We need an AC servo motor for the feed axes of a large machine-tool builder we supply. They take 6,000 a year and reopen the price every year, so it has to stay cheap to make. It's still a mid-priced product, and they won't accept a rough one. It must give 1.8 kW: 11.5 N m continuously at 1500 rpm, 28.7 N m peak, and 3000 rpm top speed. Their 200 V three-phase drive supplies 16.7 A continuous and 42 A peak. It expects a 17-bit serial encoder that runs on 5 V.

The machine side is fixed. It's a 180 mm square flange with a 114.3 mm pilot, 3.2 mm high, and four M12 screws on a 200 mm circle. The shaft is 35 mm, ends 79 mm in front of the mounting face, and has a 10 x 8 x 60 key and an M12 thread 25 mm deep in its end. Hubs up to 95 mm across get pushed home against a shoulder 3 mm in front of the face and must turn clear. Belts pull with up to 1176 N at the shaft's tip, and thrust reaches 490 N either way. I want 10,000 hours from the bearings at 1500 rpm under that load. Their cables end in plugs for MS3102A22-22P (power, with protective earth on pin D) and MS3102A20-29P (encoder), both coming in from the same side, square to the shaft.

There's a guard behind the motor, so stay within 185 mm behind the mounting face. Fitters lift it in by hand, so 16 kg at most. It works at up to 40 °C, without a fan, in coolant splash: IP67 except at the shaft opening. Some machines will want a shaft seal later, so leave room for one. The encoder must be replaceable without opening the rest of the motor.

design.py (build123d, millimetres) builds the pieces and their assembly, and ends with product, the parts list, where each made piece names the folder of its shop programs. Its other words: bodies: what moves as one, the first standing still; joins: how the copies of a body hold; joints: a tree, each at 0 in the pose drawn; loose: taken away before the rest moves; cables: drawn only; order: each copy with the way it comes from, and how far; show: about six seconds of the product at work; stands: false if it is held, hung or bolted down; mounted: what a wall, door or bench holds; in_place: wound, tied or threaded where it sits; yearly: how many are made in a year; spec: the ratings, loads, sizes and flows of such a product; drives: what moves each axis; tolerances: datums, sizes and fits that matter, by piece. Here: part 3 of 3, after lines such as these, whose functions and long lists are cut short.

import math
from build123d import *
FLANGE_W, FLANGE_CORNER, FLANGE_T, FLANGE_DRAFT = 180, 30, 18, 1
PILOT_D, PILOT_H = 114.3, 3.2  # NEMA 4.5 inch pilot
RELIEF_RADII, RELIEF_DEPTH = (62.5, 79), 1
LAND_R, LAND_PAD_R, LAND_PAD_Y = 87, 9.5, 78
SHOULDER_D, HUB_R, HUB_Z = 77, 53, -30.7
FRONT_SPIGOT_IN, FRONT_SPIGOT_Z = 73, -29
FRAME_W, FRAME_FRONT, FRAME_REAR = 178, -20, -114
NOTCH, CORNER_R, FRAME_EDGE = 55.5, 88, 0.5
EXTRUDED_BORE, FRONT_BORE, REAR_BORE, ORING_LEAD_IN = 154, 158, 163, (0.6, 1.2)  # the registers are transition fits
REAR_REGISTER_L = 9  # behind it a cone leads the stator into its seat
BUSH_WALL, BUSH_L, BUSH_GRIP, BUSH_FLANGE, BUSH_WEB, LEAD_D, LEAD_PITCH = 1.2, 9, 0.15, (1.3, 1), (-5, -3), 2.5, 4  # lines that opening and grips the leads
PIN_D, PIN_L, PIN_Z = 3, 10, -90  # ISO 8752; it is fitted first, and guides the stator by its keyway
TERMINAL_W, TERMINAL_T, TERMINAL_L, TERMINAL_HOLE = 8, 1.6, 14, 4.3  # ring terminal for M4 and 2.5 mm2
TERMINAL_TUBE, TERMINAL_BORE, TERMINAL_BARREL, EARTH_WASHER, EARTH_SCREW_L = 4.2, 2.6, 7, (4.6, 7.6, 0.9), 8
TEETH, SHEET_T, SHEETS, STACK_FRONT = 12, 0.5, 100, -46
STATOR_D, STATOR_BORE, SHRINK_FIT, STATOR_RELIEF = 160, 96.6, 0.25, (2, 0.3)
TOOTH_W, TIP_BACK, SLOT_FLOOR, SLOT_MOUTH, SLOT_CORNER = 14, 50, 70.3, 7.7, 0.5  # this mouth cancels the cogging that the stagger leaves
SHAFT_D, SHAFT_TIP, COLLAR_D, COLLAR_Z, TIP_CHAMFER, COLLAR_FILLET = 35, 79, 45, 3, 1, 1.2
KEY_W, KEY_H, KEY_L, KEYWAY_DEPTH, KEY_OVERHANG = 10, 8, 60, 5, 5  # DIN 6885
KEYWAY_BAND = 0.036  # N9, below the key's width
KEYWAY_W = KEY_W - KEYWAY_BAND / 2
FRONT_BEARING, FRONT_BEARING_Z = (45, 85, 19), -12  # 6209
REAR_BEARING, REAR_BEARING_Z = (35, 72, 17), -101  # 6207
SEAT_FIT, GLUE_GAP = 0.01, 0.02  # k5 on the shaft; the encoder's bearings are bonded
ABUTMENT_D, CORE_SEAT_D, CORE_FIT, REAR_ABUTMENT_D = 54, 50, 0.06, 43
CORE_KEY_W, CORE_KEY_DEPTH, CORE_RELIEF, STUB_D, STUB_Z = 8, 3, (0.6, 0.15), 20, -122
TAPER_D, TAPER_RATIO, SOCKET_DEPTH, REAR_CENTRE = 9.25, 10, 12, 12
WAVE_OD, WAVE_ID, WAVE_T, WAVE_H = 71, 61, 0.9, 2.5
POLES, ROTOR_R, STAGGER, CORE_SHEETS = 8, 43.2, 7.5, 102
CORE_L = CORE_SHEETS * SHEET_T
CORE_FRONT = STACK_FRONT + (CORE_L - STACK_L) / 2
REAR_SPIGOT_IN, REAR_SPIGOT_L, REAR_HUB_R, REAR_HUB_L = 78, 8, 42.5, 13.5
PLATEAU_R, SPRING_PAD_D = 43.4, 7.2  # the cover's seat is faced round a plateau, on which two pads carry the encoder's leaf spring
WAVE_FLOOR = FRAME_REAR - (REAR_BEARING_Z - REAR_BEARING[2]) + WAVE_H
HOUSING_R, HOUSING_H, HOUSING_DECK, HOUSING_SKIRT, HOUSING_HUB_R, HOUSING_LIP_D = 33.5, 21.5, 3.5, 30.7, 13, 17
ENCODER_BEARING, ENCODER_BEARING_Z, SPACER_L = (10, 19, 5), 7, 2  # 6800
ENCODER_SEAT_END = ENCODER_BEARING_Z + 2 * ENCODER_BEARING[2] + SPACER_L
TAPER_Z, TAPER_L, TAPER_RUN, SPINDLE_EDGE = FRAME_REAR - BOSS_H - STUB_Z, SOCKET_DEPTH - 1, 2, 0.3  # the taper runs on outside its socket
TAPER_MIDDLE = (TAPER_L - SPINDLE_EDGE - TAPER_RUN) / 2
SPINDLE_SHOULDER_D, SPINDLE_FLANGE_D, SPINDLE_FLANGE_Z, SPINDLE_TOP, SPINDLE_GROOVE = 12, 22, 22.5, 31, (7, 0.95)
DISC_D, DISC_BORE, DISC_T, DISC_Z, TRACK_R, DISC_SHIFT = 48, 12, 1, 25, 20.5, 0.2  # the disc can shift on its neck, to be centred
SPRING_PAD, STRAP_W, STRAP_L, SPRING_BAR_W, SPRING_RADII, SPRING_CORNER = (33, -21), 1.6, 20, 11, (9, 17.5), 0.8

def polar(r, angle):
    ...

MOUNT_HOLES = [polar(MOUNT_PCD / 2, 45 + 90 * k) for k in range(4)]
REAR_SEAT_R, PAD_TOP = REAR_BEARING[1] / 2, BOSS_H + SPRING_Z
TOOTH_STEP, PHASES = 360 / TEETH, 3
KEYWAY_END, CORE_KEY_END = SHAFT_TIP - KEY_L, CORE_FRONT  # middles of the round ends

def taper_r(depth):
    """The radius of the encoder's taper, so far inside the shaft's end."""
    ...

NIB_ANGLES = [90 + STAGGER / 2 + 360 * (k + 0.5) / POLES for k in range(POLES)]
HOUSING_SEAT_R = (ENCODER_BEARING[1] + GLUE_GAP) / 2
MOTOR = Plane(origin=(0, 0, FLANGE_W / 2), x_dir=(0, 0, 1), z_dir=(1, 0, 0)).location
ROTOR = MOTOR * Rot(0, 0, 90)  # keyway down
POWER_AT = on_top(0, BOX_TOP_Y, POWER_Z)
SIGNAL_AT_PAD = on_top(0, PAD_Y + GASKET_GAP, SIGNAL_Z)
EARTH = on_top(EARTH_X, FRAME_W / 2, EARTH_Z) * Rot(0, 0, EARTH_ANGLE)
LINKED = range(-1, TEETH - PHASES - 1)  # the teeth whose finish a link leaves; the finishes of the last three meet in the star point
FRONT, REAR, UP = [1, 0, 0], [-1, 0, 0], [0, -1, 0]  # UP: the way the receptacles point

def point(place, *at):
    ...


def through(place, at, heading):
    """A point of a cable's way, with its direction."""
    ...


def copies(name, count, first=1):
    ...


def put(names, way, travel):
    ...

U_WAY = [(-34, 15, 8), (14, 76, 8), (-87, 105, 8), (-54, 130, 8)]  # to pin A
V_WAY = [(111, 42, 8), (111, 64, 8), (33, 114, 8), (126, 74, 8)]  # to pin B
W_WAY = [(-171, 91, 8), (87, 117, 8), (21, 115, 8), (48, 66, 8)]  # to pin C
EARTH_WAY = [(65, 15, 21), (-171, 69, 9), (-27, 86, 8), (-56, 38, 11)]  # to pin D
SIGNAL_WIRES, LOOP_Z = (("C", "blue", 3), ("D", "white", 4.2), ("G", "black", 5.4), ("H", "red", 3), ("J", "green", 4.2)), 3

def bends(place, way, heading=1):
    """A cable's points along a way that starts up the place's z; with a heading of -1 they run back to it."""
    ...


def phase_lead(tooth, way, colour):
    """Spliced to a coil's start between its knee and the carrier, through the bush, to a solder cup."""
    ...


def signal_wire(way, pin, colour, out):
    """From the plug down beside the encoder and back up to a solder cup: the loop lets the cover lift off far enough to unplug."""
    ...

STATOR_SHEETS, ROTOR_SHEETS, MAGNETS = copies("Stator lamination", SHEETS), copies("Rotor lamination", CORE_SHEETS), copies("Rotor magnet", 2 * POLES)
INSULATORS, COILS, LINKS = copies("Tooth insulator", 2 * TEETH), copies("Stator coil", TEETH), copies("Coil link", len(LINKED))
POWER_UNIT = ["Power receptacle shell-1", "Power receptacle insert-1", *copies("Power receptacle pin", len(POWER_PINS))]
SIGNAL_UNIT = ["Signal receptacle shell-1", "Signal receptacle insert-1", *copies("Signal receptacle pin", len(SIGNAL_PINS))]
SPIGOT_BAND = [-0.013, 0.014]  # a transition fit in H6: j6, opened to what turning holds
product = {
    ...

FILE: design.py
    # Every screw that has no lock washer is set with thread locker.
    "joins": [
        *[[a, b, "glue"] for stack in (STATOR_SHEETS, ROTOR_SHEETS) for a, b in zip(stack, stack[1:])],  # the sheet comes with a bonding varnish
        *[[sheet, "Frame-1", "press"] for sheet in STATOR_SHEETS[round(STATOR_RELIEF[0] / SHEET_T):]],  # shrunk in
        *[[sheet, "Shaft-1", "press"] for sheet in ROTOR_SHEETS + copies("Balance ring", 2)],
        *[[name, STATOR_SHEETS[-(k // TEETH)], "glue"] for k, name in enumerate(INSULATORS)],  # impregnating resin
        *[[name, STATOR_SHEETS[SHEETS // 2], "glue"] for name in copies("Slot paper", TEETH)],
        *[[COILS[k % TEETH], name, "linked"] for k, name in enumerate(INSULATORS)],  # wound on, then set fast in the same resin
        *[["Link carrier-1", name, "glue"] for name in INSULATORS[TEETH:]],  # impregnating resin
        *[[name, COILS[k + step], "solder"] for name, k in zip(LINKS, LINKED) for step in (0, PHASES)],  # stripped wire ends, soldered with an iron
        *[["Star link-1", COILS[LINKED.stop + k], "solder"] for k in range(PHASES)],
        ["Lead bush-1", "Frame-1", "press"],
        *[[name, ROTOR_SHEETS[CORE_SHEETS // 4 + k // POLES * CORE_SHEETS // 2], "glue"] for k, name in enumerate(MAGNETS)],
        *[["Magnet band-1", name, "tie"] for name in MAGNETS],  # wound on wet under tension, and cured
        ["Stator pin-1", "Frame-1", "press"],
        ["Front bearing inner ring-1", "Shaft-1", "press"],
        ["Rear bearing inner ring-1", "Shaft-1", "press"],
        *[[name, "Encoder shaft-1", "glue"] for name in copies("Encoder bearing inner ring", 2)],  # cured under a weight, which preloads the pair
        *[[name, "Encoder housing-1", "glue"] for name in copies("Encoder bearing outer ring", 2)],
        ["Code disc-1", "Encoder shaft-1", "glue"],  # nudged on the running spindle until its track runs true to 0.003 under a camera, then cured with ultraviolet
        ["Photo sensor-1", "Detector board-1", "solder"],
        ["Reticle-1", "Photo sensor-1", "glue"],
        ["Board header-1", "Detector board-1", "solder"],
        ["Board header-1", "Main board-1", "solder"],
        ["Emitter-1", "Main board-1", "solder"],
        ["Harness socket-1", "Main board-1", "solder"],
        ["Harness plug-1", "Harness socket-1", "press"],
        ["Rating plate-1", "Frame-1", "glue"],
        ["Rubber band-1", "Shaft-1", "tie"],
        ["Rubber band-1", "Key-1", "tie"],  # as shipped; for work the band comes off and the key lies flat in its keyway
    ],
    "joints": [
        {"name": "shaft", "type": "hinge", "on": "stator", "moves": "rotor", "at": point(MOTOR, 0, 0, 0), "axis": FRONT},
        {"name": "power cap", "type": "slide", "on": "stator", "moves": "power cap", "at": point(POWER_AT, 0, 0, 0), "axis": UP, "range": [0, 45], "loose": True},  # both caps pull off before use
        {"name": "signal cap", "type": "slide", "on": "stator", "moves": "signal cap", "at": point(SIGNAL_AT_PAD, 0, 0, 0), "axis": UP, "range": [0, 45], "loose": True},
    ],
    # 92 turns a phase on 8 poles give 0.77 N m/A cold. With the magnets at 90 C that is 11.9 N m at 16.7 A and 28.9 N m at 42 A.
    "drives": [{"joint": "shaft", "by": ["Stator coil-1", "Rotor magnet-1"], "rated": 11.5, "peak": 28.7, "speed": 18000, "brake": False}],
    # Power rail: 200 V three-phase from the servo drive, 16.7 A rated, 42 A peak, on pins A (U), B (V) and C (W) of the power
    #   receptacle; three ETFE leads of 2.5 mm2 reach the phases. Nine stamped links put four coils in series in each, and a tenth is the star point.
    # Earth: pin D, by a lead of 2.5 mm2 to the ring terminal on the frame. Receptacle, box and frame are screwed together bare metal on bare metal.
    # Encoder rail: 5 V, 0.15 A from the drive on pins H (+) and G (0 V) of the signal receptacle; data on C and D, shield on J.
    #   Five wires reach the main board's socket. The board makes 3.3 V, switches the emitter and feeds the detector through the header.
    #   The angle between the code disc and the magnets is measured on test and stored in the board's controller.
    # There is no brake, fan, fuse or stop button: the drive limits the current and trips on overload, and its breaker and contactor cut the power rail.
    "cables": [
        phase_lead(-1, U_WAY, "red"),
        phase_lead(0, V_WAY, "white"),
        phase_lead(1, W_WAY, "blue"),
        {"d": LEAD_D, "finish": "green plastic", "through": bends(EARTH * Pos(TERMINAL_L, 0, TERMINAL_TUBE / 2) * Rot(0, 90, 0), EARTH_WAY)},
        *[signal_wire(way, *wire) for way, wire in enumerate(SIGNAL_WIRES)],
    ],
    "order": [
        {"group": "stator", "steps": [
            {"put": STATOR_SHEETS[:1]},
            *[put(sheet, REAR, 5) for sheet in STATOR_SHEETS[1:]],
            put(copies("Slot paper", TEETH), REAR, 55),
            put(INSULATORS[:TEETH], FRONT, 30),
            put(INSULATORS[TEETH:], REAR, 30),
            {"put": COILS, "in_place": "wound"},
            put("Link carrier-1", REAR, 10),
            put([*LINKS, "Star link-1"], REAR, 10)]},
        {"group": "core", "steps": [{"put": ROTOR_SHEETS[:1]}, *[put(sheet, REAR, 5) for sheet in ROTOR_SHEETS[1:]]]},
        {"group": "rotor", "steps": [
            {"put": ["Shaft-1"]},
            put("Balance ring-1", REAR, 85),
            put("@core", REAR, 85),
            put("Balance ring-2", REAR, 35),
            *[put(name, through(ROTOR, (0, 0, 0), (*polar(1, NIB_ANGLES[k % POLES] - 180 / POLES - k // POLES * STAGGER), 0))[2], 15) for k, name in enumerate(MAGNETS)],
            {"put": ["Magnet band-1"], "in_place": "wound"},
            put(["Rear bearing inner ring-1", "Rear bearing outer ring-1"], REAR, 30),
            put("Bearing retainer-1", FRONT, 120),
            put(["Front bearing inner ring-1", "Front bearing outer ring-1"], FRONT, 115),
            put("Shaft circlip-1", FRONT, 95),
            {"group": "flange", "steps": [{"put": ["Front flange-1"]}, put("Front O-ring-1", REAR, 15)]},
            put("@flange", FRONT, 115),
            put("Bearing cover-1", FRONT, 95),
            put(copies("Retainer screw", 4), FRONT, 45)]},
        {"group": "bracket", "steps": [{"put": ["Rear bracket-1"]}, put("Rear O-ring-1", FRONT, 20), put("Wave washer-1", FRONT, 25), put("Bearing O-ring-1", FRONT, 15)]},
        {"group": "detector", "steps": [{"put": ["Detector board-1"]}, put("Photo sensor-1", REAR, 10), put("Reticle-1", REAR, 10), put("Board header-1", REAR, 10)]},
        {"group": "main board", "steps": [{"put": ["Main board-1"]}, put("Harness socket-1", REAR, 10), put("Emitter-1", FRONT, 10)]},
        {"group": "encoder", "steps": [
            {"put": ["Encoder housing-1"]},
            put(["Encoder bearing inner ring-2", "Encoder bearing outer ring-2"], FRONT, 25),
            put("Bearing spacer-1", FRONT, 20),
            put(["Encoder bearing inner ring-1", "Encoder bearing outer ring-1"], FRONT, 20),
            put("@detector", REAR, 10),
            put("Encoder shaft-1", REAR, 40),
            {"put": ["Encoder circlip-1"], "path": [[0, 0, 10], [15, 0, 0]]},
            put("Code disc-1", REAR, 15),
            put(copies("Detector screw", 2), REAR, 20),  # tightened when the board is aligned to the signals of the running disc
            put("Dust ring-1", REAR, 20),
            put("@main board", REAR, 15),
            put(copies("Board screw", 4), REAR, 25),
            put("Leaf spring-1", FRONT, 25),
            put(copies("Spring screw", 2), FRONT, 20)]},
        {"group": "cover", "steps": [{"put": ["Encoder cover-1"]}, put("Signal gasket-1", UP, 10), put(SIGNAL_UNIT, UP, 25), put(copies("Signal screw", 4), UP, 25)]},
        {"put": ["Frame-1"]},
        put("Stator pin-1", UP, 20),
        put("@stator", REAR, 90),  # when the frame is cold, its rear register and face are turned to size
        put("Lead bush-1", UP, 15),
        put("@rotor", FRONT, 110),
        put(copies("Frame bolt", 4), FRONT, 45),
        put("@bracket", REAR, 30),
        put(copies("Lock washer", 4), REAR, 10),
        put(copies("Frame bolt", 4, 5), REAR, 40),
        put("Earth terminal-1", UP, 10),
        put("Earth washer-1", UP, 10),
        put("Earth screw-1", UP, 15),
        put("Box gasket-1", UP, 10),
        put("Connector box-1", UP, 15),
        put("Power gasket-1", UP, 10),
        put(POWER_UNIT, UP, 25),
        put(copies("Power screw", 4), UP, 45),
        put("@encoder", REAR, 25),  # the taper goes home at any angle
        put("Draw screw-1", REAR, 55),  # tightened to 1.2 N m and no more, as the spindle is hollow
        put(copies("Spring screw", 2, 3), REAR, 45),
        put("Cover gasket-1", REAR, 45),
        put("Harness plug-1", UP, 10),
        put("@cover", REAR, 45),
        put(copies("Cover washer", 4), REAR, 45),
        put(copies("Cover screw", 4), REAR, 50),
        put("Rating plate-1", UP, 10),
        put(["Power cap-1", "Signal cap-1"], UP, 25),
        put("Key-1", [0, 0, -1], 15),
        {"put": ["Rubber band-1"], "in_place": "wound"},
    ],
    "show": [
        {"move": {"power cap": 45, "signal cap": 45}, "seconds": 1},
        {"move": {"shaft": 90}, "seconds": 0.6},
        {"move": {"shaft": 180}, "seconds": 0.6},
        {"move": {"shaft": 1440}, "seconds": 2.6, "steady": True},
        {"move": {"shaft": 1080}, "seconds": 1.2},
    ],
    # The four lengths that set the wave washer's room are held to 0.05 each.
    "tolerances": {
        "Front flange": {"datums": [[0, LAND_R - 3, FRAME_FRONT], [0, FRONT_BORE / 2, FRONT_SPIGOT_Z + 2], [*MOUNT_HOLES[0], -FLANGE_T / 2]],
                         "features": [{"at": [0, FRONT_BORE / 2, FRONT_SPIGOT_Z + 2], "size": SPIGOT_BAND},
                                      {"at": [0, FRONT_BEARING[1] / 2, FRONT_BEARING_Z - 5], "size": "H6", "position": 0.03, "ra": 0.8},
                                      {"at": [0, PILOT_D / 2, 1], "size": [-0.025, 0], "position": 0.03},
                                      {"at": [0, SHOULDER_D / 2 + 2, FRONT_BEARING_Z], "place": 0.05}, {"at": [0, RELIEF_RADII[1] + 5, 0], "place": 0.05}]},
        "Frame": {"general": "ISO 2768-mK", "datums": [[0, -CORNER_R + 3, FRAME_FRONT], [0, -FRONT_BORE / 2, FRONT_SPIGOT_Z]],
                  "features": [{"at": [0, -FRONT_BORE / 2, FRONT_SPIGOT_Z], "size": "H6"}, {"at": [0, -STATOR_D / 2, PIN_Z], "size": "H7", "position": 0.025},
                               {"at": [0, -REAR_BORE / 2, FRAME_REAR + REAR_REGISTER_L / 2], "size": "H6", "position": 0.03}, {"at": [0, -CORNER_R + 3, FRAME_REAR], "place": 0.05}]},
        "Rear bracket": {"datums": [[0, CORNER_R - 3, 0], [0, REAR_BORE / 2, 2 - REAR_SPIGOT_L]],
                         "features": [{"at": [0, REAR_BORE / 2, 2 - REAR_SPIGOT_L], "size": SPIGOT_BAND}, {"at": [0, REAR_SEAT_R, 0], "size": "H6", "position": 0.025, "ra": 0.8},
                                      {"at": [0, WAVE_ID / 2, WAVE_FLOOR], "place": 0.05}, {"at": [SPRING_PAD[0] - SPRING_PAD_D / 3, SPRING_PAD[1], PAD_TOP], "place": 0.1}]},
        "Shaft": {"general": "ISO 2768-mK", "datums": [[0, -ABUTMENT_D / 2 + 2, FRONT_BEARING_Z - FRONT_BEARING[2]], [0, -(COLLAR_D + SEAT_FIT) / 2, FRONT_BEARING_Z - 5]],
                  "features": [{"at": [0, -SHAFT_D / 2, KEYWAY_END], "size": [0, 0.01], "position": 0.02, "ra": 0.8},
                               {"at": [0, -(COLLAR_D + SEAT_FIT) / 2, FRONT_BEARING_Z - 5], "size": "js5", "ra": 0.4},  # k5 about the nominal size
                               {"at": [0, -(REAR_BEARING[0] + SEAT_FIT) / 2, REAR_BEARING_Z - 5], "size": "js5", "position": 0.012, "ra": 0.4},
                               {"at": [0, -(CORE_SEAT_D + CORE_FIT) / 2, CORE_FRONT - CORE_L / 2], "size": "js6", "position": 0.02},
                               {"at": [0, 2 - REAR_ABUTMENT_D / 2, REAR_BEARING_Z], "place": 0.05},
                               {"at": [0, -taper_r(SOCKET_DEPTH / 2), STUB_Z + SOCKET_DEPTH / 2], "size": "JS7", "position": 0.02, "ra": 0.8},
                               *[{"at": [k * KEYWAY_W / 2, SHAFT_D / 2 - KEYWAY_DEPTH + 2, SHAFT_TIP - KEY_L / 2], "place": KEYWAY_BAND / 2} for k in (-1, 1)]]},  # the width between them is gauged N9
        # Both sheets come from ground carbide dies, which hold their seats closer than common punching does.
        "Rotor lamination": {"datums": [[0, -ROTOR_R + 2, 0]], "features": [{"at": [0, -CORE_SEAT_D / 2, SHEET_T / 2], "size": "JS9"}]},

        "Stator lamination": {"datums": [[SLOT_FLOOR, 0, 0]], "features": [{"at": [-(STATOR_D + SHRINK_FIT) / 2, 0, SHEET_T / 2], "size": "js8"}]},
        "Encoder housing": {"datums": [[0, HOUSING_SEAT_R - 0.6, ENCODER_SEAT_END], [0, HOUSING_SEAT_R, ENCODER_SEAT_END - 3]],
                            "features": [{"at": [0, HOUSING_SEAT_R, ENCODER_SEAT_END - 3], "size": "JS7", "ra": 0.8}, {"at": [0, TRACK_R, HOUSING_H], "place": 0.04}]},
        "Encoder shaft": {"datums": [[0, SPINDLE_SHOULDER_D / 2 - 0.3, ENCODER_SEAT_END], [0, (ENCODER_BEARING[0] - GLUE_GAP) / 2, ENCODER_SEAT_END - 3]],
                          "features": [{"at": [0, (ENCODER_BEARING[0] - GLUE_GAP) / 2, ENCODER_SEAT_END - 3], "size": "js6", "ra": 0.8},
                                       {"at": [0, 0, TAPER_Z - TAPER_MIDDLE], "d": 2 * taper_r(TAPER_MIDDLE), "size": "js7", "position": 0.022, "ra": 0.8},
                                       {"at": [0, SPINDLE_FLANGE_D / 2 - 2, DISC_Z], "place": 0.03}]},
    },
    "stands": False,
    "mounted": ["Front flange-1"],
    "spec": {
        "grams": 14000, "volts": 200, "watts": 1800, "rpm": 3000,
        "mates": [["Front flange-1", "PCD 200"], ["Shaft-1", "M12"]],
        "loads": [{"on": "Shaft-1", "newtons": 1176, "way": [0, 0, -1], "at": point(MOTOR, 0, 0, SHAFT_TIP)},
                  {"on": "Shaft-1", "newtons": 490, "way": REAR, "at": point(MOTOR, 0, 0, SHAFT_TIP)},
                  {"joint": "shaft", "newton_metres": 28.7}],
    },
}
